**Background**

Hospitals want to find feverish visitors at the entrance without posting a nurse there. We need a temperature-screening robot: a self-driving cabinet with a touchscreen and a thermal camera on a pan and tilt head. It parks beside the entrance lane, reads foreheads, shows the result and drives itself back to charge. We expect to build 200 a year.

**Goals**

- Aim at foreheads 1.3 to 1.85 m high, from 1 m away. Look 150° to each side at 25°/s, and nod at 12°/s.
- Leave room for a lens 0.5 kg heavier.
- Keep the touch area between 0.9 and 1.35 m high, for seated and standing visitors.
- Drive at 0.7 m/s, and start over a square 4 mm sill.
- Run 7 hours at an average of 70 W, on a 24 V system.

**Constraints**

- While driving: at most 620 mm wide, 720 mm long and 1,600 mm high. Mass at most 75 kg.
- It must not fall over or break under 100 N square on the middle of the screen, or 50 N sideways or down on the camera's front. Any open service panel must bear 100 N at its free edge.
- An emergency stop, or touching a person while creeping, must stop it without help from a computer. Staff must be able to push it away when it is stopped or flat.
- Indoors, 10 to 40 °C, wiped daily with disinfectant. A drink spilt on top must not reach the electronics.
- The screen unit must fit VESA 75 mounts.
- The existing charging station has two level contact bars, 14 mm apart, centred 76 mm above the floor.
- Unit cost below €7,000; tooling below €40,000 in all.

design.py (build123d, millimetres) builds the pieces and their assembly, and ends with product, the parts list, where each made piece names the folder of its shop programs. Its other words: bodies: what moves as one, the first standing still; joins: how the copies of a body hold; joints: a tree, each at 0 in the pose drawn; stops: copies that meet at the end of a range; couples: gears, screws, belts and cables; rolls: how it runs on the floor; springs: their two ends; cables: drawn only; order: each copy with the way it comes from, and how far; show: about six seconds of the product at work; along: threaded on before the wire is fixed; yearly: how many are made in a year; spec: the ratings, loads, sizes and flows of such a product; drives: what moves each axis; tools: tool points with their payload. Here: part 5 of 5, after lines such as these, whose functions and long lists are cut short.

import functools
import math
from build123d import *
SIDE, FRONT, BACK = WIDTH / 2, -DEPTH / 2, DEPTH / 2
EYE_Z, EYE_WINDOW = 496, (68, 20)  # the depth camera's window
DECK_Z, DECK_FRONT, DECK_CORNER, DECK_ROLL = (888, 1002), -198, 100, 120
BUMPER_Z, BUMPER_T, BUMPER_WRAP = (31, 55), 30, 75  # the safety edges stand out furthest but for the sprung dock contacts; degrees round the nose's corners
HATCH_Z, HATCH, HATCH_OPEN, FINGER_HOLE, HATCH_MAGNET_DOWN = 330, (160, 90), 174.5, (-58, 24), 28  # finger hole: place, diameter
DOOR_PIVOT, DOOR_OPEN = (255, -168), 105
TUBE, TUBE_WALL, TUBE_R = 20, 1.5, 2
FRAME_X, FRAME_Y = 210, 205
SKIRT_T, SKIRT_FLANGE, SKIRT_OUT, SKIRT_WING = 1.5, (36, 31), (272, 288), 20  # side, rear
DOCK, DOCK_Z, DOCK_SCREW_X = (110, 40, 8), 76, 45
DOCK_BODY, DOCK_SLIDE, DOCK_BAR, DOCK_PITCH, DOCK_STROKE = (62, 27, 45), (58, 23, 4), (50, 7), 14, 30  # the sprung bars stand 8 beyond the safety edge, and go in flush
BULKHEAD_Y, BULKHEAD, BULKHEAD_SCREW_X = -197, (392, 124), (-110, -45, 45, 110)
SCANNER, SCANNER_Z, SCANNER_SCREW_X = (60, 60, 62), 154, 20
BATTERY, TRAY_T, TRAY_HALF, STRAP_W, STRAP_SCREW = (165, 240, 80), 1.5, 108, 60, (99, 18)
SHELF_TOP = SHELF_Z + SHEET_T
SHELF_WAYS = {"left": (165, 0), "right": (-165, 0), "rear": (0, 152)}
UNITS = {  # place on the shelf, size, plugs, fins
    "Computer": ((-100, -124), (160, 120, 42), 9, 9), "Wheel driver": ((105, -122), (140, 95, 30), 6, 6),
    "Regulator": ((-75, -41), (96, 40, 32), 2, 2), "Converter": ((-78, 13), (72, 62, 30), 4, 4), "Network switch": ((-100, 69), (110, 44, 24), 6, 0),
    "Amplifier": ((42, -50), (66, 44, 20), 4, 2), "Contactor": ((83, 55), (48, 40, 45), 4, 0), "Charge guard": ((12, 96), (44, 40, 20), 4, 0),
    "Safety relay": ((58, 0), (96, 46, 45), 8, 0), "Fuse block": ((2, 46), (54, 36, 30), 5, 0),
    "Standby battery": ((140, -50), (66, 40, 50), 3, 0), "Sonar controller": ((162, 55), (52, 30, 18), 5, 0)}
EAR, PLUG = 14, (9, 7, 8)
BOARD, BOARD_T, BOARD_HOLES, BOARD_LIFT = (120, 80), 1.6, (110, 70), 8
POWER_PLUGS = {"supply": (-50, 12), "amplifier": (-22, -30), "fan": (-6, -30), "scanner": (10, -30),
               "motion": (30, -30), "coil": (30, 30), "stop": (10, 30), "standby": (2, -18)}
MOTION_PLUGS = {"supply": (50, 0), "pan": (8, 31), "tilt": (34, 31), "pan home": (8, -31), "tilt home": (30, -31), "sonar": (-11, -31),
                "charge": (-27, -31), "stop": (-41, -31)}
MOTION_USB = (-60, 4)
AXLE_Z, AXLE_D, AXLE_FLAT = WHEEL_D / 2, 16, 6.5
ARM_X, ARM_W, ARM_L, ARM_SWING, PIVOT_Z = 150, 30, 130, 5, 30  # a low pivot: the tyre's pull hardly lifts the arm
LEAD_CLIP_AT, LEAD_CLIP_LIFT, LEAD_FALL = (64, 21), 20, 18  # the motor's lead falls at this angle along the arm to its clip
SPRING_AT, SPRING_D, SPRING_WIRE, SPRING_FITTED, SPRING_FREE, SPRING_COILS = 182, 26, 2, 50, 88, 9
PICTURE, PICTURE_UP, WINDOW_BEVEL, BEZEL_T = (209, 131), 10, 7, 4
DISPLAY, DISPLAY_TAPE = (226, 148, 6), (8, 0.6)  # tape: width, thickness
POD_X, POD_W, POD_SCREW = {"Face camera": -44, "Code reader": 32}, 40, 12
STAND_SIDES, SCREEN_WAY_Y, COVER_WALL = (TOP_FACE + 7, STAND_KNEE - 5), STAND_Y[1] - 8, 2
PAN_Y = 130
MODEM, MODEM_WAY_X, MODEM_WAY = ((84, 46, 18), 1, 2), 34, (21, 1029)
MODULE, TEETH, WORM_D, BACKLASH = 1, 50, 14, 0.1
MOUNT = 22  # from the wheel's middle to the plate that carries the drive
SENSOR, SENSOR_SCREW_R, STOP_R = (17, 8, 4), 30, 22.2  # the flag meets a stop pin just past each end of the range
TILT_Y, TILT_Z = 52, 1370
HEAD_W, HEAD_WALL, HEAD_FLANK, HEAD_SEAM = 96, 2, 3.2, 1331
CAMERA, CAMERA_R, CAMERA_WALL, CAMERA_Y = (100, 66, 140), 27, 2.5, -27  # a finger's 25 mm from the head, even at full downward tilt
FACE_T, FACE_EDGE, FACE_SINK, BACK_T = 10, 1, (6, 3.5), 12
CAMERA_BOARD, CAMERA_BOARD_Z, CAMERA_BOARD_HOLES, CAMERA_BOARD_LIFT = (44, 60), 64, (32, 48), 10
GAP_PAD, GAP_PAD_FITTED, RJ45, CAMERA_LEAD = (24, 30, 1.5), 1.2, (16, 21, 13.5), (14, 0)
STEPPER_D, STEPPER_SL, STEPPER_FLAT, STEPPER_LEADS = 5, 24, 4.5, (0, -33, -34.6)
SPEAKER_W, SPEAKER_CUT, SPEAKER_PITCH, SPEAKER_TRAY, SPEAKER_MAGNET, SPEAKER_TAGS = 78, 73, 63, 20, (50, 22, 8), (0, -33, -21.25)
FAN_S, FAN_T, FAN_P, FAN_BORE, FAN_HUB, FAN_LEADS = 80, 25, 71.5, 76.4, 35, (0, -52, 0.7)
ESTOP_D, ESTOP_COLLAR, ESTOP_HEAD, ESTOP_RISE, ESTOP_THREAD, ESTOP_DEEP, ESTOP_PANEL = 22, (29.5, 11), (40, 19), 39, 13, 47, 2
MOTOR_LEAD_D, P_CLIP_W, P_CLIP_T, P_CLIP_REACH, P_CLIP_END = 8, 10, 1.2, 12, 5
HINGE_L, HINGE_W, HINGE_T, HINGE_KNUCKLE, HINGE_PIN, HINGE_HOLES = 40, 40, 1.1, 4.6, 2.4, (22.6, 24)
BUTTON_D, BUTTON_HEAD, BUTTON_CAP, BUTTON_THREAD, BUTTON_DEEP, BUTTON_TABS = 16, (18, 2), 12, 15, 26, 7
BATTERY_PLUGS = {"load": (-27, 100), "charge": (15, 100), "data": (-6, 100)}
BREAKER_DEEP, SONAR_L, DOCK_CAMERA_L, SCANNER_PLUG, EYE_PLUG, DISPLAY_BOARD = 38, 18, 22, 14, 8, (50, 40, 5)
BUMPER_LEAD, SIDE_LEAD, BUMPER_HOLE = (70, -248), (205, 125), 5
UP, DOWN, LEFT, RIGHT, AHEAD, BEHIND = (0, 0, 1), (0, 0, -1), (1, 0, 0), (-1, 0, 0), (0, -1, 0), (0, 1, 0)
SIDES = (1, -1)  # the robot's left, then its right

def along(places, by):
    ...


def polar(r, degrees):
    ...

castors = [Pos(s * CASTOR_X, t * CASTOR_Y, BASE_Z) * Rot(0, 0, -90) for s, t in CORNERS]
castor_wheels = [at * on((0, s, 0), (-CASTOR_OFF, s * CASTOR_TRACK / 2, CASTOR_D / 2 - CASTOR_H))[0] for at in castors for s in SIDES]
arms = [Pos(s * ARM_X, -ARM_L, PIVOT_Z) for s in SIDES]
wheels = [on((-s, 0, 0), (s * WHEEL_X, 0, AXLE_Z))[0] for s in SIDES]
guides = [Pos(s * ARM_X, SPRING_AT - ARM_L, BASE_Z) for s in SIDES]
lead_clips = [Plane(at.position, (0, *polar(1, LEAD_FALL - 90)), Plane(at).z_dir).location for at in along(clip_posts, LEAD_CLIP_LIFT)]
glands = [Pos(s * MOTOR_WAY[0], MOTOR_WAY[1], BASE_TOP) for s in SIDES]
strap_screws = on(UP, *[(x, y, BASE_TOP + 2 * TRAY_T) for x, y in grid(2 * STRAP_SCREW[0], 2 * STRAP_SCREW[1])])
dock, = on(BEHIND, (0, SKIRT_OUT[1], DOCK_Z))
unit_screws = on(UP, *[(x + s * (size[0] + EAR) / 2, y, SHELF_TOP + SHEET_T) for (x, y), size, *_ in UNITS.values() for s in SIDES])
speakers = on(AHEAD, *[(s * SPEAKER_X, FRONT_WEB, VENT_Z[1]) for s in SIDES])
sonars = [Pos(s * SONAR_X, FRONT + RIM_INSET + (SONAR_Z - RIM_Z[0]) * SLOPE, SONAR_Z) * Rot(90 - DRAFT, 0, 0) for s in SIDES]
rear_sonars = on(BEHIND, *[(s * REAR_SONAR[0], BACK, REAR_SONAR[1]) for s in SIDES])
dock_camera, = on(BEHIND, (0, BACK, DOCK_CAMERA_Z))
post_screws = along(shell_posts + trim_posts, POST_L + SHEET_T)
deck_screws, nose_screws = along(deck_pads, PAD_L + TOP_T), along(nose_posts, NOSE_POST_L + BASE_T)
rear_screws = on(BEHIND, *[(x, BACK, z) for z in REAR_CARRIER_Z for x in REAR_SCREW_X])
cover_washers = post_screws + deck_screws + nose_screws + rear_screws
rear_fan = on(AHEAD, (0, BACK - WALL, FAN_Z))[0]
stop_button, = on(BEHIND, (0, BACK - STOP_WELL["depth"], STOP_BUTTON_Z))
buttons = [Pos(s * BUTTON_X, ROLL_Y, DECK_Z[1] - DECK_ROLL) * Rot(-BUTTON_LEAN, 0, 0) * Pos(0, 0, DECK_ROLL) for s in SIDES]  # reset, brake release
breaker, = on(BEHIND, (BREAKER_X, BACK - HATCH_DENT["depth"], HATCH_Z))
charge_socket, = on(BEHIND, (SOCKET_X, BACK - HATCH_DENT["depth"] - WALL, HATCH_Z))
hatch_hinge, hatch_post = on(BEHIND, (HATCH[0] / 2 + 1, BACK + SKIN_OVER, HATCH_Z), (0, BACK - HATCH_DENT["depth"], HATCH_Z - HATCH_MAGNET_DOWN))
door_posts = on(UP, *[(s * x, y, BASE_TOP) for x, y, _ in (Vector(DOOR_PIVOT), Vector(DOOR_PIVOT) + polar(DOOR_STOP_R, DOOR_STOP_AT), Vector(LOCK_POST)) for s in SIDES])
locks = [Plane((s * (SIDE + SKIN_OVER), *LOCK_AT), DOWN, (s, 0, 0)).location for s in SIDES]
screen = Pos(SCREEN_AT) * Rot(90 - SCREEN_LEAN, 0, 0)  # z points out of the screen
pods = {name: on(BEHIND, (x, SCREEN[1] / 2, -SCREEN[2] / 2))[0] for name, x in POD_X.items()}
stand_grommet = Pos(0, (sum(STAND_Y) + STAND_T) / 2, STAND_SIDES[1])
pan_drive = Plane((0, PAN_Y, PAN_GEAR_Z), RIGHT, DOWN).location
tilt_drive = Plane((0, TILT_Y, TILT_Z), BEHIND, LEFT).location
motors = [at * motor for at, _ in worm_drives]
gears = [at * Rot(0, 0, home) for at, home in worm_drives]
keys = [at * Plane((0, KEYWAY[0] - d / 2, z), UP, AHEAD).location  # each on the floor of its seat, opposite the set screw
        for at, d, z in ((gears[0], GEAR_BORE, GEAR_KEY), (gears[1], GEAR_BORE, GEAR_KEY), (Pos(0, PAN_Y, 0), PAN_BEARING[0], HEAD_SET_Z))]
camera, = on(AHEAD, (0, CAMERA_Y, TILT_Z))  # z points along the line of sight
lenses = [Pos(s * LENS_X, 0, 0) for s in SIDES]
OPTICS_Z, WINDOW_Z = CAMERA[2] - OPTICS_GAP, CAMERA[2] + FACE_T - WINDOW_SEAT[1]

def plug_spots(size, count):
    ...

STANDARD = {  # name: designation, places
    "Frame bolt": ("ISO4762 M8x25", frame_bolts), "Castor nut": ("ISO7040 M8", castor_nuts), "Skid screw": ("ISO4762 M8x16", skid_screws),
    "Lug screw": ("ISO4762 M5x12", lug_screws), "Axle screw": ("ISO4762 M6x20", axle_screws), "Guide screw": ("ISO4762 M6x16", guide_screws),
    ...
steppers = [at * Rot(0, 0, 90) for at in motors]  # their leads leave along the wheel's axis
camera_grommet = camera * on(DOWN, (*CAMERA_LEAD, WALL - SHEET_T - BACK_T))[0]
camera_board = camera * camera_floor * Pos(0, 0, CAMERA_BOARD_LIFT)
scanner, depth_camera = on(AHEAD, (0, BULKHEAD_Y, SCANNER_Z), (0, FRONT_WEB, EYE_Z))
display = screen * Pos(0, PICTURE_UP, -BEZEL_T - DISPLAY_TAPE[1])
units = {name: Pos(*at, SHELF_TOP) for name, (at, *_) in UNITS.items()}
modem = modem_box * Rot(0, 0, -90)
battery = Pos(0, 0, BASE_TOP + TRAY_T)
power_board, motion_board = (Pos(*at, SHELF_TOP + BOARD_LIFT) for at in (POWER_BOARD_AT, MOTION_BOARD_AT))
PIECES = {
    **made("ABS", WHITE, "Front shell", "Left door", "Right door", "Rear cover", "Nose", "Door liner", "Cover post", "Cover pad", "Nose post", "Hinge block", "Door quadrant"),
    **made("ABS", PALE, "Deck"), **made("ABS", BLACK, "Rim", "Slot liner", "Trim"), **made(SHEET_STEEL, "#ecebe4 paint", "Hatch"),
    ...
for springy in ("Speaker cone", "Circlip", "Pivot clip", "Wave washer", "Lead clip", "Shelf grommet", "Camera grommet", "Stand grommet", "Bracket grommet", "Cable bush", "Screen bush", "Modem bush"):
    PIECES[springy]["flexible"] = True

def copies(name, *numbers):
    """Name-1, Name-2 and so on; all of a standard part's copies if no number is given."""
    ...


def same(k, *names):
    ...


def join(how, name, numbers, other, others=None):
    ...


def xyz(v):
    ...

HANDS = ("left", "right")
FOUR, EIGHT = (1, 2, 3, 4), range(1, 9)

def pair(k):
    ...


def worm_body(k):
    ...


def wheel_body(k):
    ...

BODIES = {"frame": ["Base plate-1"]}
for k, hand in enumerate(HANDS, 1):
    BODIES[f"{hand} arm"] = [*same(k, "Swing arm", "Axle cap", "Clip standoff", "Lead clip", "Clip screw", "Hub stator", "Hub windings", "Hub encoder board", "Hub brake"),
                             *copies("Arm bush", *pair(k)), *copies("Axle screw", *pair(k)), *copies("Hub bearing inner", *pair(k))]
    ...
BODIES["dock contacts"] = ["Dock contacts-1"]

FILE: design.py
BODIES["hatch"] = ["Hatch-1", "Hinge moving leaf-1", *copies("Hatch screw", 1, 2), *copies("Hatch nut", 1, 2)]
for k in FOUR:
    BODIES[f"castor fork {k}"] = [f"Castor fork-{k}"]
for k in EIGHT:
    BODIES[f"castor wheel {k}"] = [f"Castor wheel-{k}"]
BODIES["pan worm"], BODIES["tilt worm"] = worm_body(1), worm_body(2)
BODIES["head"] = [*same(1, "Spindle", "Circlip", "Head base", "Head set screw", "Left cheek", "Right cheek", "Head cover", "Head cap"), *wheel_body(1),
                  *same(2, "Worm carrier", "Stepper caps", "Stepper stator", "Stepper leads", "Worm bearing outer", "Bearing keeper", "Home sensor", "Sensor screw"), *copies("Keeper screw", 3, 4),
                  *copies("Pan bearing inner", 1, 2), *copies("Tilt bearing outer", 1, 2), *copies("Stop pin", 2, 3), *copies("Motor screw", 5, 6, 7, 8),
                  "Key-3", *copies("Carrier dowel", 3, 4, 5, 6), *copies("Tilt drive bolt"), *copies("Cheek screw"), *copies("Head screw")]
BODIES["camera"] = [*same(1, "Tilt shaft", "Cradle", "Camera housing", "Faceplate", "Camera back", "Camera grommet", "Germanium window", "Glass window",
                          "Optics plate", "Thermal core", "Visible module", "Camera board", "Gap pad", "Hood"), *wheel_body(2),
                    *[c for name in ("Camera spacer", "Optics standoff", "Camera standoff") for c in copies(name, *FOUR)],
                    *[c for name in ("Tilt bearing inner", "Cradle flange", "Hood spacer") for c in copies(name, 1, 2)],
                    *[c for name in ("Cradle washer", "Cradle screw", "Flange screw", "Camera screw", "Hood screw", "Face screw", "Back screw", "Module screw",
                                     "Optics screw", "Floor screw", "Camera board screw")
                      for c in copies(name)]]


def hinge(name, parent, at, axis, moves=None, **words):
    return {"name": name, "type": "hinge", "on": parent, "moves": moves or name, "at": xyz(at), "axis": xyz(axis), **words}


def z_of(place):
    return Plane(place).z_dir


# The code reader bounds the tilt: at the stop pin, 8 degrees down, the cradle is still a finger's 25 mm from it, at any pan.
JOINTS = [hinge("pan", "frame", pan_drive.position, UP, "head", range=[-170, 170]), hinge("tilt", "head", tilt_drive.position, RIGHT, "camera", range=[-7.5, 30]),
          hinge("pan worm", "frame", motors[0].position, z_of(motors[0])), hinge("tilt worm", "head", motors[1].position, z_of(motors[1])),
          hinge("hatch", "frame", along([hatch_hinge], HINGE_KNUCKLE / 2)[0].position, DOWN, range=[0, HATCH_OPEN], holds_by=["Hatch-1", "Door magnet-3"]),
          {"name": "dock contacts", "type": "slide", "on": "frame", "moves": "dock contacts", "at": xyz(dock.position), "axis": list(AHEAD), "range": [0, DOCK_STROKE]}]
STOPS = [{"joint": "hatch", "at": 0, "between": ["Hatch-1", "Door magnet-3"]}, {"joint": "hatch", "at": HATCH_OPEN, "between": copies("Hatch screw", 1, 3)},
         *[{"joint": "dock contacts", "at": at, "between": same(1, "Dock contacts", "Dock block")} for at in (0, DOCK_STROKE)]]
for k, (s, hand) in enumerate(zip(SIDES, HANDS), 1):
    JOINTS += [hinge(f"{hand} arm", "frame", arms[k - 1].position, LEFT, range=[-ARM_SWING, ARM_SWING]),
               hinge(f"{hand} wheel", f"{hand} arm", wheels[k - 1].position, LEFT),
               hinge(f"{hand} door", "frame", door_posts[k - 1].position, (0, 0, -s), range=[0, DOOR_OPEN], holds_by=[f"Door magnet-{k}", f"Side rail-{k}"], after={f"{hand} lock": 90}),
               hinge(f"{hand} lock", f"{hand} door", locks[k - 1].position, (s, 0, 0), range=[0, 90], holds_by=same(k, "Lock plug", "Lock barrel"))]
    STOPS += [{"joint": f"{hand} arm", "at": ARM_SWING, "between": same(k, "Swing arm", "Bump stop")},
              {"joint": f"{hand} arm", "at": -ARM_SWING, "between": same(k, "Swing arm", "Droop stop")},
              {"joint": f"{hand} door", "at": 0, "between": same(k, "Door magnet", "Side rail")},
              {"joint": f"{hand} door", "at": DOOR_OPEN, "between": [f"Door quadrant-{k}", f"Door post-{k + 2}"]}]
for k, at in enumerate(castors, 1):
    JOINTS += [hinge(f"castor fork {k}", "frame", at.position, UP), *[hinge(f"castor wheel {n}", f"castor fork {k}", castor_wheels[n - 1].position, LEFT) for n in pair(k)]]

# Set screws, and the screws of suspension, skids, worms, keepers, cradle, covers and hatch, go in with thread lock; those of the covers only until their washers' rubber bulges.
JOINS = [*join("weld", "Upright", FOUR, "Foot", FOUR),
         *[j for k in FOUR for end in pair(2 - k % 2) for j in join("weld", "Cross rail", [k], "Upright", [end])],
         *[j for k in FOUR for end in (2 - k % 2, 4 - k % 2) for j in join("weld", "Side rail", [k], "Upright", [end])],
         *[j for end in (1, 2) for j in join("weld", "Front carrier", (1, 2, 3), "Upright", [end] * 3) + join("weld", "Rear carrier", (1, 2, 3), "Upright", [end + 2] * 3)],
         *join("glue", "Cover post", range(1, 7), "Front shell"), *join("glue", "Cover post", range(7, 11), "Trim", (1, 1, 2, 2)),
         *join("glue", "Cover post", [11], "Left door"), *join("glue", "Cover post", [12], "Right door"),
         *join("glue", "Door liner", [1], "Left door"), *join("glue", "Door liner", [2], "Right door"),
         *join("glue", "Hinge block", (1, 2), "Door liner", (1, 2)), *join("glue", "Door quadrant", (1, 2), "Door liner", (1, 2)),
         *join("snap", "Door pull", [1], "Left door"), *join("snap", "Door pull", [2], "Right door"),
         *join("glue", "Cover pad", FOUR, "Deck"), *join("glue", "Column collar", [1], "Deck"), *join("glue", "Stand collar", [1], "Deck"),
         *join("glue", "Nose post", FOUR, "Nose"), *join("glue", "Slot liner", [1], "Nose"), *join("glue", "Stand cover", [1], "Screen stand"),
         *join("glue", "Safety edge", [1], "Nose"), *join("glue", "Rear safety edge", [1], "Rear skirt"),
         *join("glue", "Side safety edge", [1], "Left skirt"), *join("glue", "Side safety edge", [2], "Right skirt"), *join("glue", "Gap pad", [1], "Camera board"),
         *join("glue", "Display tape", [1], "Screen bezel"), *join("glue", "Display", [1], "Display tape"),
         *join("glue", "Germanium window", [1], "Faceplate"), *join("glue", "Glass window", [1], "Faceplate"),
         *join("press", "Post insert", range(1, 13), "Cover post", range(1, 13)), *join("press", "Post insert", range(13, 17), "Cover pad", FOUR),
         *join("press", "Post insert", range(17, 21), "Nose post", FOUR), *join("press", "Screen insert", FOUR, "Screen back"), *join("press", "Stand nut", FOUR, "Screen stand"),
         *join("press", "Arm bush", FOUR, "Swing arm", (1, 1, 2, 2)), *join("press", "Door bush", (1, 2), "Hinge block", (1, 2)), *join("press", "Door bush", (3, 4), "Door quadrant", (1, 2)),
         *join("press", "Flag pin", (1, 2), "Worm wheel", (1, 2)), *join("press", "Stop pin", [1], "Bearing plate"), *join("press", "Stop pin", (2, 3), "Right cheek"),
         *join("press", "Carrier dowel", (1, 2), "Bearing plate"), *join("press", "Carrier dowel", (3, 4), "Right cheek"), *join("press", "Carrier dowel", (5, 6), "Left cheek"),
         *join("press", "Column dowel", (1, 2), "Bearing plate"), *join("press", "Column dowel", (3, 4), "Column cap"), *join("press", "Lug dowel", FOUR, "Pivot lug", (1, 1, 2, 2)),
         *join("glue", "Ultrasonic sensor", (1, 2), "Rim"), *join("glue", "Ultrasonic sensor", (3, 4), "Rear cover"), *join("snap", "Dock camera", [1], "Rear cover"),
         *join("press", "Bump stop", (1, 2), "Spring guide", (1, 2)), *join("press", "Droop stop", (1, 2), "Spring guide", (1, 2)),
         *join("press", "Pan bearing inner", (1, 2), "Spindle"), *join("press", "Tilt bearing inner", (1, 2), "Tilt shaft"),
         *join("press", "Worm bearing outer", (1, 2), "Worm carrier", (1, 2)),
         *join("snap", "Breaker", [1], "Rear cover"), *join("snap", "Shelf grommet", (1, 2, 3), "Shelf"), *join("snap", "Camera grommet", [1], "Camera back"),
         *join("snap", "Bracket grommet", [1], "Scanner bracket"),
         *join("snap", "Cable bush", (1, 2, 3), "Base plate"), *join("snap", "Modem bush", [1], "Column"), *join("snap", "Stand grommet", [1], "Stand cover"),
         *join("snap", "Screen bush", [1], "Top plate"), *join("glue", "Cable duct", [1], "Upright", [4]), *join("glue", "Battery pad", [1], "Battery"),
         *join("press", "Unit nut", range(1, len(unit_screws) + 1), "Shelf"), *join("press", "Speaker nut", range(1, 9), "Front carrier", [3] * 8),
         *join("press", "Rear nut", range(1, 10), "Rear carrier", [k // 3 + 1 for k in range(9)]), *join("crimp", "Rail nut", (13, 14), "Cross rail", (4, 4)),
         *join("crimp", "Rail nut", range(1, 13), "Side rail", [k for k, count in enumerate((2, 2, 4, 4), 1) for _ in range(count)])]


# ================================================================ order of assembly

def put(way, travel, *names):
    return {"put": list(names), "from": xyz(way), "travel": travel}


def steered(path, *names):
    return {"put": list(names), "path": [list(move) for move in path]}


def first(*names):
    return {"put": list(names)}


def driven(name, *numbers, back=False, travel=None):
    """Standard parts go in along their own axes; those that point one way go in together."""
    designation, places = STANDARD[name]
    ways = {}
    for k in numbers or range(1, len(places) + 1):
        ways.setdefault(tuple(xyz(z_of(places[k - 1]) * (-1 if back else 1))), []).append(f"{name}-{k}")
    length = float(designation.split("x")[1]) if "x" in designation else 10
    return [put(way, travel or length + 4, *names) for way, names in ways.items()]


def floated(name, seats, travel=None):
    """A cover's screws, after their washers."""
    ways = {}
    for at in seats:
        ways.setdefault(tuple(xyz(z_of(at))), []).append(cover_washers.index(at) + 1)
    return [*[put(way, travel or 5, *copies("Cover washer", *numbers)) for way, numbers in ways.items()], *driven(name, travel=travel)]


def built(name, way, travel, *steps):
    """A group that is built on a bench and then put in: straight, or along a path of moves if travel is None."""
    return [{"group": name, "steps": list(steps)}, put(way, travel, f"@{name}") if travel else steered(way, f"@{name}")]


def clipped(name, k):
    return put(-Plane(STANDARD[name][1][k - 1]).x_dir, 14, f"{name}-{k}")


def drive_module(k, s):
    hub = [*same(k, "Hub stator", "Hub windings", "Hub encoder board", "Hub brake", "Hub rotor", "Hub magnets", "Tyre"),
           *copies("Hub bearing inner", *pair(k)), *copies("Hub bearing outer", *pair(k))]
    return [*built(f"fork {k}", DOWN, 30, first(f"Pivot lug-{k}"), put(UP, 12, *copies("Lug dowel", *pair(k)))), *driven("Lug screw", *range(4 * k - 3, 4 * k + 1)),
            put(UP, 20, f"Cable gland-{k}"), put(DOWN, 15, f"Gland nut-{k}"), put(DOWN, 60, *same(k, "Spring", "Bump stop")),
            *built(f"{HANDS[k - 1]} drive", DOWN, 120, first(f"Swing arm-{k}"), put(LEFT, 12, f"Arm bush-{2 * k - 1}"), put(RIGHT, 12, f"Arm bush-{2 * k}"),
                   put((s, 0, 0), 40, *hub), put(UP, 10, f"Axle cap-{k}"), *driven("Axle screw", *pair(k)),
                   put((-s, 0, 0), 12, f"Clip standoff-{k}"), put((-s, 0, 0), 12, f"Lead clip-{k}"), *driven("Clip screw", k)),
            put((-s, 0, 0), 70, f"Pivot pin-{k}"), *[clipped("Pivot clip", n) for n in pair(k)],
            *built(f"guide {k}", DOWN, 90, first(f"Spring guide-{k}"), put(UP, 85, f"Droop stop-{k}")), *driven("Guide screw", k)]


def worm_drive(k, way):
    """It goes into mesh across the wheel's axis; its dowels follow."""
    along_worm = z_of(motors[k - 1])
    return built(f"worm drive {k}", way, 40, first(f"Worm carrier-{k}"), put(along_worm, 10, *same(k, "Worm bearing outer", "Worm bearing inner")),
                 put(-along_worm, 62, f"Worm-{k}"), *driven("Worm washer", k), *driven("Worm screw", k),
                 put(-along_worm, 28, *same(k, "Stepper caps", "Stepper stator", "Stepper leads", "Stepper shaft")),
                 *driven("Motor screw", *range(4 * k - 3, 4 * k + 1)), put(along_worm, 8, f"Bearing keeper-{k}"), *driven("Keeper screw", *pair(k)), *driven("Worm set screw", k))


def door(k, s):
    """It is hung at right angles, so that its hook passes the upright; the posts for hook and lock go in last."""
    steps = built(f"{HANDS[k - 1]} door", (s, 0, 0), 130, first(f"{HANDS[k - 1].title()} door-1"),
                  put((s, 0, 0), 35, *same(k, "Door pull", "Lock barrel")), put((-s, 0, 0), 35, f"Lock nut-{k}"), put((-s, 0, 0), 35, f"Door liner-{k}"), put((-s, 0, 0), 40, f"Lock plug-{k}"),
                  *built(f"upper hinge {k}", (-s, 0, 0), 30, first(f"Hinge block-{k}"), put(UP, 12, f"Door bush-{k}")),
                  *built(f"lower hinge {k}", (-s, 0, 0), 30, first(f"Door quadrant-{k}"), put(DOWN, 12, f"Door bush-{k + 2}")),
                  put((-s, 0, 0), 30, f"Cover post-{10 + k}"), *driven("Post insert", 10 + k), put((-s, 0, 0), 10, f"Magnet standoff-{k}"), put((-s, 0, 0), 10, f"Door magnet-{k}"),
                  put(UP, 25, f"Door pin-{k}"), put(DOWN, 25, f"Door post-{k}"))
    steps[-1]["turn"] = {"at": xyz(door_posts[k - 1].position), "axis": [0, 0, -s], "angle": 90}
    return [*steps, steered([(-12 * s, 0, 0), (0, 0, 60)], f"Door post-{k + 2}"), steered([(0, 35, 0), (-12 * s, 0, 0), (0, 0, 60)], f"Door post-{k + 4}"),
            *driven("Door pin screw", k), *driven("Door post screw", k, k + 2, k + 4)]


OUT_OF_SCREEN = z_of(screen)
INSIDE = 190  # what goes under the top plate comes in at the open back, this far below its place
FRAME_STEPS = [first("Foot-1"), put(UP, 20, "Upright-1"), put(RIGHT, 20, "Cross rail-1", "Cross rail-3"), put(RIGHT, 20, "Upright-2"),
               put(BEHIND, 20, *copies("Side rail", *FOUR)), put(BEHIND, 20, "Upright-3", "Upright-4"), put(BEHIND, 30, "Cross rail-2", "Cross rail-4"),
               put(DOWN, 20, *copies("Foot", 2, 3, 4)), put(AHEAD, 30, *copies("Front carrier", 1, 2)),
               *built("speaker carrier", AHEAD, 30, first("Front carrier-3"), *driven("Speaker nut", travel=5)),
               *[step for k in (1, 2, 3) for step in built(f"rear carrier {k}", BEHIND, 30, first(f"Rear carrier-{k}"), *driven("Rear nut", *range(3 * k - 2, 3 * k + 1), travel=5))],
               put(UP, 20, *copies("Rail nut", *range(1, 15)))]
SHELF_STEPS = [first("Shelf-1"), *driven("Unit nut"), put(UP, 10, *copies("Shelf grommet", 1, 2, 3)), put(UP, 20, *same(1, *UNITS)), *driven("Unit screw"),
               put(UP, 10, *copies("Board standoff", *range(1, 9))), *driven("Standoff nut"), put(UP, 10, "Power board-1", "Motion board-1"), *driven("Board screw")]
PAN_STEPS = [first("Bearing plate-1"), put(UP, 12, *copies("Column dowel", 1, 2)), put(DOWN, 12, "Stop pin-1", "Home sensor-1"), *driven("Sensor screw", 1),  # each bearing is pressed by its inner ring alone
             *built("spindle", UP, 60, first("Spindle-1"), put(DOWN, 60, *same(1, "Pan bearing outer", "Pan bearing inner")), put(DOWN, 60, "Circlip-1")),
             put(UP, 320, "Column-1"), *driven("Column bolt"), put(UP, 40, *same(2, "Pan bearing outer", "Pan bearing inner")), put(UP, 40, "Wave washer-1"),
             *built("cap", UP, 40, first("Column cap-1"), put(DOWN, 12, *copies("Column dowel", 3, 4))), *driven("Cap screw"), put(AHEAD, 6, *copies("Key", 1, 3)),
             *built("pan wheel", DOWN, 30, first("Worm wheel-1"), put(UP, 12, "Flag pin-1")), *driven("Wheel set screw", 1),
             *worm_drive(1, AHEAD), put(UP, 25, *copies("Carrier dowel", 1, 2)), *driven("Pan drive bolt")]
CAMERA_STEPS = [first("Camera housing-1"),
                *built("camera board", [(0, 0, 2), (0, 100, 0)], None, first("Camera board-1"), put(DOWN, 10, "Gap pad-1", *copies("Camera standoff", *FOUR)), *driven("Camera board screw")),
                *driven("Floor screw"),
                *built("optics", AHEAD, 80, first("Faceplate-1"), put(AHEAD, 6, "Germanium window-1", "Glass window-1"), put(BEHIND, 10, *copies("Optics standoff", *FOUR)),
                       *built("modules", BEHIND, 50, first("Optics plate-1"), put(AHEAD, 10, "Thermal core-1", "Visible module-1"), *driven("Module screw")), *driven("Optics screw")),
                *driven("Face screw"), put(BEHIND, 10, "Camera back-1"), *driven("Back screw"), put(BEHIND, 10, "Camera grommet-1"),
                put(UP, 10, *copies("Hood spacer", 1, 2)), put(UP, 30, "Hood-1"), *driven("Hood screw"),
                put(DOWN, 10, *copies("Camera spacer", *FOUR)), put(DOWN, 70, "Cradle-1"), *driven("Camera screw")]
HEAD_STEPS = [first("Right cheek-1"), put(LEFT, 12, *same(2, "Tilt bearing outer", "Tilt bearing inner")), put(LEFT, 12, "Stop pin-2", "Stop pin-3", "Home sensor-2"),
              *driven("Sensor screw", 2),
              *built("tilt shaft", LEFT, 30, first("Worm wheel-2"), put(RIGHT, 12, "Flag pin-2"), *built("keyed shaft", RIGHT, 50, first("Tilt shaft-1"), put(z_of(keys[1]), 6, "Key-2")),
                     *driven("Wheel set screw", 2)),
              *worm_drive(2, DOWN), put(RIGHT, 25, *copies("Carrier dowel", 3, 4)), put(LEFT, 20, "Head base-1"),
              *built("left cheek", LEFT, 25, first("Left cheek-1"), put(RIGHT, 12, *same(1, "Tilt bearing outer", "Tilt bearing inner")), put(RIGHT, 12, *copies("Carrier dowel", 5, 6))),
              *driven("Cheek screw"), *driven("Tilt drive bolt"), put(LEFT, 8, "Cradle flange-1"), put(RIGHT, 8, "Cradle flange-2"),
              *built("camera", AHEAD, 70, *CAMERA_STEPS), *driven("Flange screw"), *driven("Cradle washer"), *driven("Cradle screw"),
              put((0, *polar(1, -74)), 80, "Head cover-1"), put(UP, 90, "Head cap-1"), *driven("Head screw")]
SCREEN_STEPS = [first("Screen bezel-1"), put(Plane(screen).y_dir, 10, "Face camera-1", "Code reader-1"), *driven("Pod screw"),
                put(-OUT_OF_SCREEN, 25, "Display tape-1"), put(-OUT_OF_SCREEN, 25, "Display-1"),
                put(-OUT_OF_SCREEN, 15, "Screen back-1"), *driven("Screen insert"), *driven("Screen screw"),
                *built("stand", -OUT_OF_SCREEN, 20, first("Screen stand-1"), *driven("Stand nut"), put(BEHIND, 30, "Stand cover-1"), put(UP, 10, "Stand grommet-1")), *driven("VESA screw")]

REAR_STEPS = [first("Rear cover-1"), put(BEHIND, 45, "Breaker-1", "Dock camera-1", *copies("Ultrasonic sensor", 3, 4)),
              put(BEHIND, 10, "Magnet standoff-3"), *driven("Magnet nut"), put(BEHIND, 10, "Door magnet-3"),
              put(AHEAD, 16, "Charge socket-1"), put(BEHIND, 14, "Charge socket nut-1"),
              put(AHEAD, 15, "Fan frame-1", "Fan rotor-1"), *driven("Fan screw"),
              put(BEHIND, 18, "Stop button body-1", "Stop button head-1"), put(AHEAD, 14, "Stop button nut-1"), put(AHEAD, 10, "Stop button contacts-1"),
              *built("hatch", BEHIND, 20, first("Hatch-1"), put(BEHIND, 10, "Hinge fixed leaf-1", "Hinge moving leaf-1"), *driven("Hatch screw", 1, 2), *driven("Hatch nut", 1, 2)),
              *driven("Hatch screw", 3, 4), *driven("Hatch nut", 3, 4)]
ORDER = [first("Base plate-1"), put(DOWN, 20, "Edge rail-1"), *driven("Edge rail screw"), *drive_module(1, 1), *drive_module(2, -1),
         put(UP, 20, "Battery tray-1"), put(UP, 30, "Battery-1"), put(UP, 10, "Battery pad-1"), put(UP, 90, "Battery strap-1"), *driven("Strap screw"),
         *built("frame", UP, 150, *FRAME_STEPS), *[put(DOWN, 20, *same(k, "Castor plate", "Castor fork"), *copies("Castor wheel", *pair(k))) for k in FOUR],
         *[steered([(0, 0, -5), (way * 25, 0, 0), (0, 0, -100)], *copies("Castor nut", *[4 * k + n for k in range(4) for n in side])) for way, side in ((-1, (1, 2)), (1, (3, 4)))],
         *driven("Frame bolt", travel=60),
         *built("scanner", AHEAD, 100, first("Scanner bracket-1"), put(BEHIND, 10, "Bracket grommet-1"), put(AHEAD, 20, "Laser scanner-1"), *driven("Scanner screw")), *driven("Bracket screw"),
         put(DOWN, 20, *copies("Skid post", *FOUR)), *driven("Skid screw"), put(DOWN, 12, *copies("Skid pad", *FOUR)),
         *[put(AHEAD, 40, *same(k, "Speaker frame", "Speaker magnet", "Speaker cone")) for k in (1, 2)], *driven("Speaker screw"),
         put(AHEAD, 15, "Depth camera-1"), *driven("Depth camera screw"), *built("shelf", [(0, 0, 10), (460, 0, 0)], None, *SHELF_STEPS),
         *driven("Rail bolt", *range(11, 15), travel=150), put(UP, 20, "Top plate-1"), *driven("Rail bolt", *range(1, 11)), put(UP, 20, *copies("Cable bush", 1, 2, 3), "Screen bush-1"),
         *built("pan unit", [(0, 0, -345), (400, 0, 0)], None, *PAN_STEPS), *driven("Plate bolt"),
         *built("nose", AHEAD, 110, first("Nose-1"), put(DOWN, 20, *copies("Nose post", *FOUR)), *driven("Post insert", 17, 18, 19, 20), put(UP, 10, "Slot liner-1"), put(AHEAD, 60, "Safety edge-1")),
         *floated("Nose screw", nose_screws),
         *built("front shell", AHEAD, 110, first("Front shell-1"), put(BEHIND, 20, *copies("Cover post", *range(1, 7))), *driven("Post insert", *range(1, 7))),
         *[step for k, s in enumerate(SIDES, 1) for step in built(f"trim {k}", (s, 0, 0), 20, first(f"Trim-{k}"), put((-s, 0, 0), 10, *copies("Cover post", *pair(k + 3))),
                                                                  *driven("Post insert", *pair(k + 3)))],
         *floated("Post screw", post_screws, INSIDE), *door(1, 1), *door(2, -1),
         *built("rim", UP, 40, first("Rim-1"), put(z_of(sonars[0]), 22, *copies("Ultrasonic sensor", 1, 2))), *driven("Rim screw"),
         *built("deck", UP, 410, first("Deck-1"), put(DOWN, 20, *copies("Cover pad", *FOUR), "Column collar-1", "Stand collar-1"), *driven("Post insert", 13, 14, 15, 16),
                put(z_of(buttons[0]), 40, *copies("Button body", 1, 2)), put(-z_of(buttons[0]), 35, *copies("Button nut", 1, 2))),
         *floated("Deck screw", deck_screws, INSIDE), put(BEHIND, 20, "Modem bush-1"), put(BEHIND, 10, "Modem-1"), *driven("Modem screw"), put(BEHIND, 35, "Modem box-1"), *driven("Box screw"),
         *built("screen", UP, 30, *SCREEN_STEPS), *driven("Stand screw", travel=INSIDE), *built("head", UP, 30, *HEAD_STEPS), *driven("Head set screw"),
         steered([(0, -20, 0), (60, 0, 0)], "Cable duct-1"),          *[step for k, s in enumerate(SIDES, 1) for step in built(f"{HANDS[k - 1]} skirt", DOWN, 20, first(f"{HANDS[k - 1].title()} skirt-1"), put((s, 0, 0), 10, f"Side safety edge-{k}"))],
         *built("rear skirt", BEHIND, 50, first("Rear skirt-1"), put(BEHIND, 50, "Dock block-1", "Dock contacts-1"), *driven("Dock screw"), put(BEHIND, 10, "Rear safety edge-1")),
         *driven("Skirt screw"), *built("rear cover", BEHIND, 100, *REAR_STEPS), *floated("Rear screw", rear_screws)]


# ================================================================ electrics
# Pack rail, 22 to 29.2 V, 30 A, on 2 x 4 mm2: battery (own protection, fuse and thermistor) > breaker > fuse block > contactor > wheel driver.
#   Only wide-range units hang on it: the driver, and regulator and converter, each behind a 7.5 A fuse on 2 x 1 mm2.
#   The driver limits its own inrush, and draws 22 A at most from the rail; with the other two's 7 A that stays under the breaker.
# Hub motors, 2 x 15 A: wheel driver > each motor's cable (three 1.5 mm2 phases, Hall sensors, encoder, brake output), held by a gland and a clip on the arm.
# Charging, 29.2 V 5 A: dock block or socket > charge guard > battery. The guard's diodes keep both sets of contacts dead, and it fuses each.
#   It tells the motion board which of the two is live, and the robot doesn't drive while plugged in; the battery's gauge reports by CAN.
#   The dock's contacts close 8 mm before the rear edge touches, and the robot, creeping, halts as they go live.
# 24 V control rail, 3.1 A of the regulator's 5, steady on a flat pack and on charge: regulator > power board: amplifier 1 A (2 A fuse) > speakers;
#   fan, scanner and standby charger 0.3 A (2 A fuse); safety relay, contactor's coil and head motors 1.8 A (3 A fuse).
# Stop circuit: the safety relay watches the stop button's two contacts, one in each channel, and the four safety edges, in series by pairs. If one is pressed, it drops the
#   contactor, the driver's safe torque off and the power board's relay, with no computer between: wheels and head stop, and the brakes fall in.
#   It closes again only when the reset button is pressed and the contactor's mirror contact has closed. The computer runs on, and reads its state by the motion board.
#   The edges are the last guard: scanner and probes slow the robot to 0.15 m/s near people, and it backs no faster, nor do its corners when it turns on the spot; an edge switches after 3 mm, and it stops within 15 more.
# Brake release, 24 V 0.6 A: standby battery > release button, while it is held > wheel driver's release input > both brakes. It works with the pack flat or off.
# 24 V head rail, 1.5 A: relay > motion board > two stepper drivers > pan and tilt motors.
# 12 V rail, 10 A: fuse block > converter > computer (> display with face camera and code reader, depth camera, dock camera, audio, CAN) and network switch
#   (> scanner's data; PoE to the modem and to the camera board > thermal core, visible module).
# Ground meets the chassis by a 4 mm2 strap from the fuse block to the base plate.
# 5 V rail, 0.3 A: motion board (from its regulator; from the computer's USB while stopped) > home sensors, and the sonar controller > four probes.
# Each cable is one jacket round all its cores, supply and return
# RJ45 and USB-C leads are threaded with their plugs on, and the open bushes and split grommets go round them; the other leads get their housings clipped on afterwards.

def cable(d, *route):
    """route: its corners, each on the body last named. The corners are rounded to over three diameters."""
    body, corners = "frame", []
    for item in route:
        if isinstance(item, str):
            body = item
        else:
            corners.append((body, Vector(item)))
    legs = [(b - a).normalized() for (_, a), (_, b) in zip(corners, corners[1:])]
    through = [(*corners[0], legs[0])]
    for (body, at), before, after in zip(corners[1:], legs, legs[1:]):
        run = max(3.3 * d * math.tan(math.radians(before.get_angle(after)) / 2), d)
        through += [(body, at - before * run, before), (body, at + after * run, after)]
    return {"d": d, "finish": "black rubber", "through": [[body, xyz(at), xyz(way)] for body, at, way in [*through, (*corners[-1], legs[-1])]]}


def spot(frame, *at):
    return (frame * Pos(*at)).position


def plug(unit, k):
    return spot(units[unit], *plug_spots(*UNITS[unit][1:3])[k]) + (0, 0, PLUG[2])


def power(name):
    return spot(power_board, *POWER_PLUGS[name], BOARD_T + 1)


def motion(name):
    return spot(motion_board, *MOTION_PLUGS[name], BOARD_T + 1)


def over(start, z, to):
    """Straight up or down from start, and level to a place over or under another."""
    return [start, (*tuple(start)[:2], z), (*tuple(to)[:2], z)]


def hop(d, start, high, end):
    return cable(d, *over(start, SHELF_TOP + high, end), end)


def loom(start, lane, to):
    """Up the right rear upright, each cable in a lane of its own."""
    x, y, top = TUBE - FRAME_X + 6 * lane, FRAME_Y - TUBE, 850 + 7 * lane
    return [*over(start, SHELF_TOP + 135 + 6 * lane, (x, y)), (x, y, top), (*tuple(to)[:2], top)]


def down_the_way(start, high, side, dx, dy, z):
    x = SHELF_WAYS[side][0] + dx
    return [*over(start, SHELF_TOP + high, (x, dy)), (x, dy, z)]


def up_the_rear_way(dx, dy, z, high, end):
    return [*over((dx, SHELF_WAYS["rear"][1] + dy, z), SHELF_TOP + high, end), end]


def behind_the_shelf(start, high, end):
    """Down the back to something in the rear cover or the rear skirt."""
    lane = (tuple(end)[0], REAR_LANE)
    return [*over(start, SHELF_TOP + high, lane), (*lane, tuple(end)[2]), end]


def battery_plug(name):
    return spot(battery, *BATTERY_PLUGS[name], BATTERY[2] + PLUG[2])


def up_the_spindle(start, lane, x, y):
    return [*loom(start, lane, (x, PAN_Y + y)), "head"]


def along_the_arm(k):
    """From the gland down to a loop beside the arm's pivot, and through the clip into the axle."""
    gland, clip, rise = glands[k].position, spot(lead_clips[k], -P_CLIP_REACH, 0, MOTOR_LEAD_D / 2 + P_CLIP_T), Vector(0, *polar(1, LEAD_FALL))
    loop = clip + rise * (gland.Y - clip.Y) / rise.Y
    return [(gland.X, gland.Y, 270), (gland.X, gland.Y, loop.Z), f"{HANDS[k]} arm", clip - rise * 18, (clip.X, 0, AXLE_Z), (arms[k].position.X, 0, AXLE_Z)]


REAR_LANE = 230
tags = [spot(breaker, s * 7, 0, -BREAKER_DEEP) for s in (-1, 1)]
scanner_plug, eye_plug, screen_plug = spot(scanner, 0, 0, -SCANNER_PLUG), spot(depth_camera, 0, 0, -EYE_PLUG), spot(display, 0, -PICTURE_UP, -DISPLAY[2] - DISPLAY_BOARD[2])
modem_plug, camera_plug = spot(modem, *plug_spots(*MODEM[:2])[0]) + (0, PLUG[2], 0), spot(camera_board, 0, CAMERA_BOARD[1] / 2, BOARD_T + RJ45[2] / 2)
pan_leads, tilt_leads = (spot(at, *STEPPER_LEADS) for at in steppers)
pan_home, tilt_home = (spot(at, SENSOR_SCREW_R + 2, s * SENSOR[1] / 2, SENSOR[2] / 2 - MOUNT) for at, s in zip(gears, SIDES))
BEHIND_SCANNER, BUMPER_MID = BULKHEAD_Y + 47, sum(BUMPER_Z) / 2
reset_tabs, release_tabs = (spot(at, 0, 0, -BUTTON_DEEP - BUTTON_TABS) for at in buttons)
CABLES = [
    cable(9, battery_plug("load"), (*BATTERY_PLUGS["load"], HATCH_Z), tags[0]),
    cable(9, tags[1], *over((-8, SHELF_WAYS["rear"][1], HATCH_Z), SHELF_TOP + 112, plug("Fuse block", 0)), plug("Fuse block", 0)),
    hop(9, plug("Fuse block", 1), 90, plug("Contactor", 1)), hop(9, plug("Contactor", 2), 102, plug("Wheel driver", 2)),
    hop(6, plug("Fuse block", 3), 78, plug("Regulator", 0)), hop(6, plug("Regulator", 1), 64, power("supply")), hop(6, plug("Fuse block", 4), 100, plug("Converter", 3)),
    cable(4, *down_the_way(plug("Fuse block", 2), 125, "left", -7, 8, 300), (*STRAP_SCREW, 220), spot(strap_screws[3], 0, 0, 4)),
    cable(5, spot(dock, 0, 0, -DOCK_BODY[2]), (0, 190, DOCK_Z), (0, 190, 240), *up_the_rear_way(4, 8, 290, 62, plug("Charge guard", 1))),
    cable(5, spot(charge_socket, 0, 0, -12), *up_the_rear_way(9, 0, HATCH_Z, 70, plug("Charge guard", 2))),
    cable(5, battery_plug("charge"), (*BATTERY_PLUGS["charge"], 230), *up_the_rear_way(3, -8, 280, 54, plug("Charge guard", 0))),
    cable(3, battery_plug("data"), (*BATTERY_PLUGS["data"], 240), *up_the_rear_way(-4, -11, 290, 97, plug("Computer", 8))), hop(3, plug("Charge guard", 3), 44, motion("charge")),
    *[cable(MOTOR_LEAD_D, *down_the_way(plug("Wheel driver", n), 92 + 28 * k, HANDS[k], -5 * SIDES[k], -5, 350), *along_the_arm(k)) for k, n in enumerate((5, 0))],
    hop(3, plug("Contactor", 3), 76, power("coil")), hop(3, plug("Contactor", 0), 70, plug("Safety relay", 4)), hop(4, power("stop"), 80, plug("Safety relay", 7)),
    hop(4, plug("Safety relay", 1), 128, spot(stop_button, 5, 19, 8 - ESTOP_DEEP)), hop(3, plug("Safety relay", 5), 118, reset_tabs),
    hop(3, plug("Safety relay", 6), 68, plug("Wheel driver", 3)), hop(3, plug("Safety relay", 0), 76, motion("stop")),
    cable(3, *down_the_way(plug("Safety relay", 2), 104, "right", -6, -8, 225), *over((BUMPER_LEAD[0], BEHIND_SCANNER, 225), SCANNER_Z, BUMPER_LEAD), (*BUMPER_LEAD, BUMPER_MID),
          (BUMPER_LEAD[0], FRONT + 0.5, BUMPER_MID)),
    cable(3, *behind_the_shelf(plug("Safety relay", 3), 110, (BUMPER_LEAD[0], SKIRT_OUT[1], BUMPER_MID))),
    *[cable(2.5, *down_the_way(plug("Safety relay", n) + (3.1, 0, 0), 129 + 4 * k, HANDS[k], -2 * s, 12, 240), (s * SIDE_LEAD[0], SIDE_LEAD[1], 240),
            (s * SIDE_LEAD[0], SIDE_LEAD[1], BUMPER_MID), (s * SKIRT_OUT[0], SIDE_LEAD[1], BUMPER_MID)) for k, (s, n) in enumerate(zip(SIDES, (3, 2)))],
    hop(2.5, power("standby"), 72, plug("Standby battery", 0)), hop(3, plug("Standby battery", 2), 132, release_tabs), hop(3, plug("Standby battery", 1), 78, plug("Wheel driver", 4)),
    hop(4, plug("Converter", 1), 72, plug("Computer", 4)), hop(3, plug("Converter", 0), 58, plug("Network switch", 3)),
    hop(3, power("amplifier"), 74, plug("Amplifier", 3)), hop(3, plug("Computer", 7), 66, plug("Amplifier", 0)),
    *[hop(3, plug("Amplifier", k), 140, spot(at, *SPEAKER_TAGS)) for at, k in zip(speakers, (2, 1))],
    hop(2.5, power("fan"), 92, spot(rear_fan, *FAN_LEADS) - (0, 0.7, 0)),
    hop(4, power("motion"), 50, motion("supply")), hop(3.5, plug("Computer", 0), 80, spot(motion_board, *MOTION_USB, BOARD_T + 1)),
    hop(5, plug("Computer", 2), 88, plug("Network switch", 1)), hop(4, plug("Computer", 6), 80, plug("Wheel driver", 1)),
    cable(4, *over(plug("Computer", 5), EYE_Z, (0, -190)), eye_plug), cable(3, *behind_the_shelf(plug("Computer", 3), 84, spot(dock_camera, 0, 0, -DOCK_CAMERA_L))),
    *[cable(4, *down_the_way(start, 84, hand, 7 * s, 6, 240), (3 * s, BEHIND_SCANNER, 240), (3 * s, BEHIND_SCANNER, SCANNER_Z), scanner_plug + (3 * s, 0, 0))
      for s, hand, start in zip(SIDES, HANDS, (power("scanner"), plug("Network switch", 0)))],
    cable(3, *loom(motion("pan"), 0, pan_leads), pan_leads),
    cable(3, *up_the_spindle(motion("tilt"), 1, 3.5, 3), (3.5, PAN_Y + 3, 1322), (HEAD_W / 2 - 4.8, PAN_Y + 8, 1330), tilt_leads + (10.2, 0, 0), tilt_leads),
    cable(2, *up_the_spindle(motion("tilt home"), 2, -3.5, 3), (-3.5, PAN_Y + 3, 1335), (tilt_home.X, PAN_Y - 3, 1364), (tilt_home.X, 90, 1364), tilt_home),
    cable(5, *up_the_spindle(plug("Network switch", 5), 3, 0, -3), (0, PAN_Y - 3, 1362), (CAMERA_LEAD[0], TILT_Y + 22, 1388), (CAMERA_LEAD[0], TILT_Y - 8, 1398), "camera",
          camera_grommet.position + (0, 22, 0), camera_grommet.position - (0, 12, 0), camera_plug + (0, 12, 0), camera_plug),
    cable(3.5, *loom(plug("Network switch", 4), 4, (MODEM_WAY_X, PAN_Y)), (MODEM_WAY_X, PAN_Y, 1000), (MODEM_WAY[0], PAN_Y - 2, MODEM_WAY[1]),
          (MODEM_WAY[0], modem_plug.Y + 12.5, MODEM_WAY[1]), modem_plug + (0, 12.5, 0), modem_plug),
    cable(2, *loom(motion("pan home"), 5, pan_home + (0, 16, 0)), pan_home + (0, 16, 0), pan_home),
    cable(5, *loom(plug("Computer", 1), 6, (0, SCREEN_WAY_Y)), (0, SCREEN_WAY_Y, DECK_Z[1]), stand_grommet.position - (0, 0, 15),
          screen_plug + OUT_OF_SCREEN * (stand_grommet.position.Y - screen_plug.Y) / OUT_OF_SCREEN.Y, screen_plug),
    hop(3, plug("Sonar controller", 0), 62, motion("sonar")),
    *[cable(2.5, *loom(plug("Sonar controller", k), 6 + k, spot(at, 0, 0, -45)), spot(at, 0, 0, -45), spot(at, 0, 0, -SONAR_L)) for k, at in enumerate(sonars, 1)],
    *[cable(2.5, *behind_the_shelf(plug("Sonar controller", k), high, spot(at, 0, 0, -SONAR_L))) for k, high, at in zip((4, 3), (45, 60), rear_sonars)],
    *[cable(2.5, spot(screen * pods[name], 0, 0, 0), spot(screen, x, 70, -12.5), spot(screen, x / 4, PICTURE_UP + DISPLAY_BOARD[1] / 2, -12.5)) for name, x in POD_X.items()],
    *[cable(3, "camera", spot(camera * at, 0, 0, OPTICS_Z), spot(camera * at, 0, 0, OPTICS_Z - 12), spot(camera_board, s * GAP_PAD[0] / 2, -5, BOARD_T)) for s, at in zip(SIDES, lenses)]]

product = {
    "name": "Hospital temperature-screening robot",
    "yearly": 200,
    "pieces": PIECES, "bodies": BODIES, "joins": JOINS, "joints": JOINTS, "stops": STOPS, "order": ORDER,
    "couples": [{"follows": f"{name} worm", "drive": name, "ratio": -TEETH, "between": same(k, "Worm", "Worm wheel")} for k, name in enumerate(("pan", "tilt"), 1)],
    "springs": [{"copy": f"Spring-{k}", "from": ["frame", xyz(at.position)], "to": [f"{hand} arm", xyz(at.position - (0, 0, SPRING_FITTED))]}
                for k, (hand, at) in enumerate(zip(HANDS, guides), 1)],
    "rolls": {"along": list(AHEAD), "wheels": [*[[f"{hand} wheel", f"Tyre-{k}"] for k, hand in enumerate(HANDS, 1)], *[[f"castor wheel {k}", f"Castor wheel-{k}"] for k in EIGHT]]},
    # A stepper gives 0.2 N m at 250 rpm and 0.3 at 125; the worm's 50 to 1 is 35% efficient, and locks itself: 3.5 N m in pan, 5.2 in tilt.
    "drives": [*[{"joint": f"{hand} wheel", "by": same(k, "Hub stator", "Hub rotor"), "rated": 6, "peak": 15, "speed": 540, "brake": True} for k, hand in enumerate(HANDS, 1)],
               {"joint": "pan", "by": same(1, "Stepper stator", "Stepper shaft"), "rated": 2, "peak": 3.5, "speed": 30},
               {"joint": "tilt", "by": same(2, "Stepper stator", "Stepper shaft"), "rated": 4, "peak": 5, "speed": 15}],
    "tools": [{"on": "Faceplate-1", "at": [0, CAMERA_Y - CAMERA[2] - FACE_T, TILT_Z], "payload_kg": 0.5}],  # an estimate: room for a heavier lens
    "cables": CABLES,
    "show": [{"move": {"roll": 500}, "seconds": 1.5}, {"move": {"pan": 90, "tilt": 22}, "seconds": 1.5}, {"move": {"pan": -90, "tilt": -7}, "seconds": 2},
             {"move": {"pan": 0, "tilt": 0}, "seconds": 1}],
    "spec": {"size": [2 * (SKIRT_OUT[0] + BUMPER_T), None, 1418], "grams": 58000,
             "volts": 24, "watts": 70, "run_hours": 7, "mates": [["Screen back-1", "VESA 75"]],
             "loads": [*[{"on": "Faceplate-1", "newtons": 50, "way": list(way)} for way in (LEFT, DOWN)],  # a knock
                       {"on": "Screen bezel-1", "newtons": 100, "way": xyz(-OUT_OF_SCREEN)}, *[{"joint": f"{hand} door", "newtons": 100} for hand in HANDS]]}}
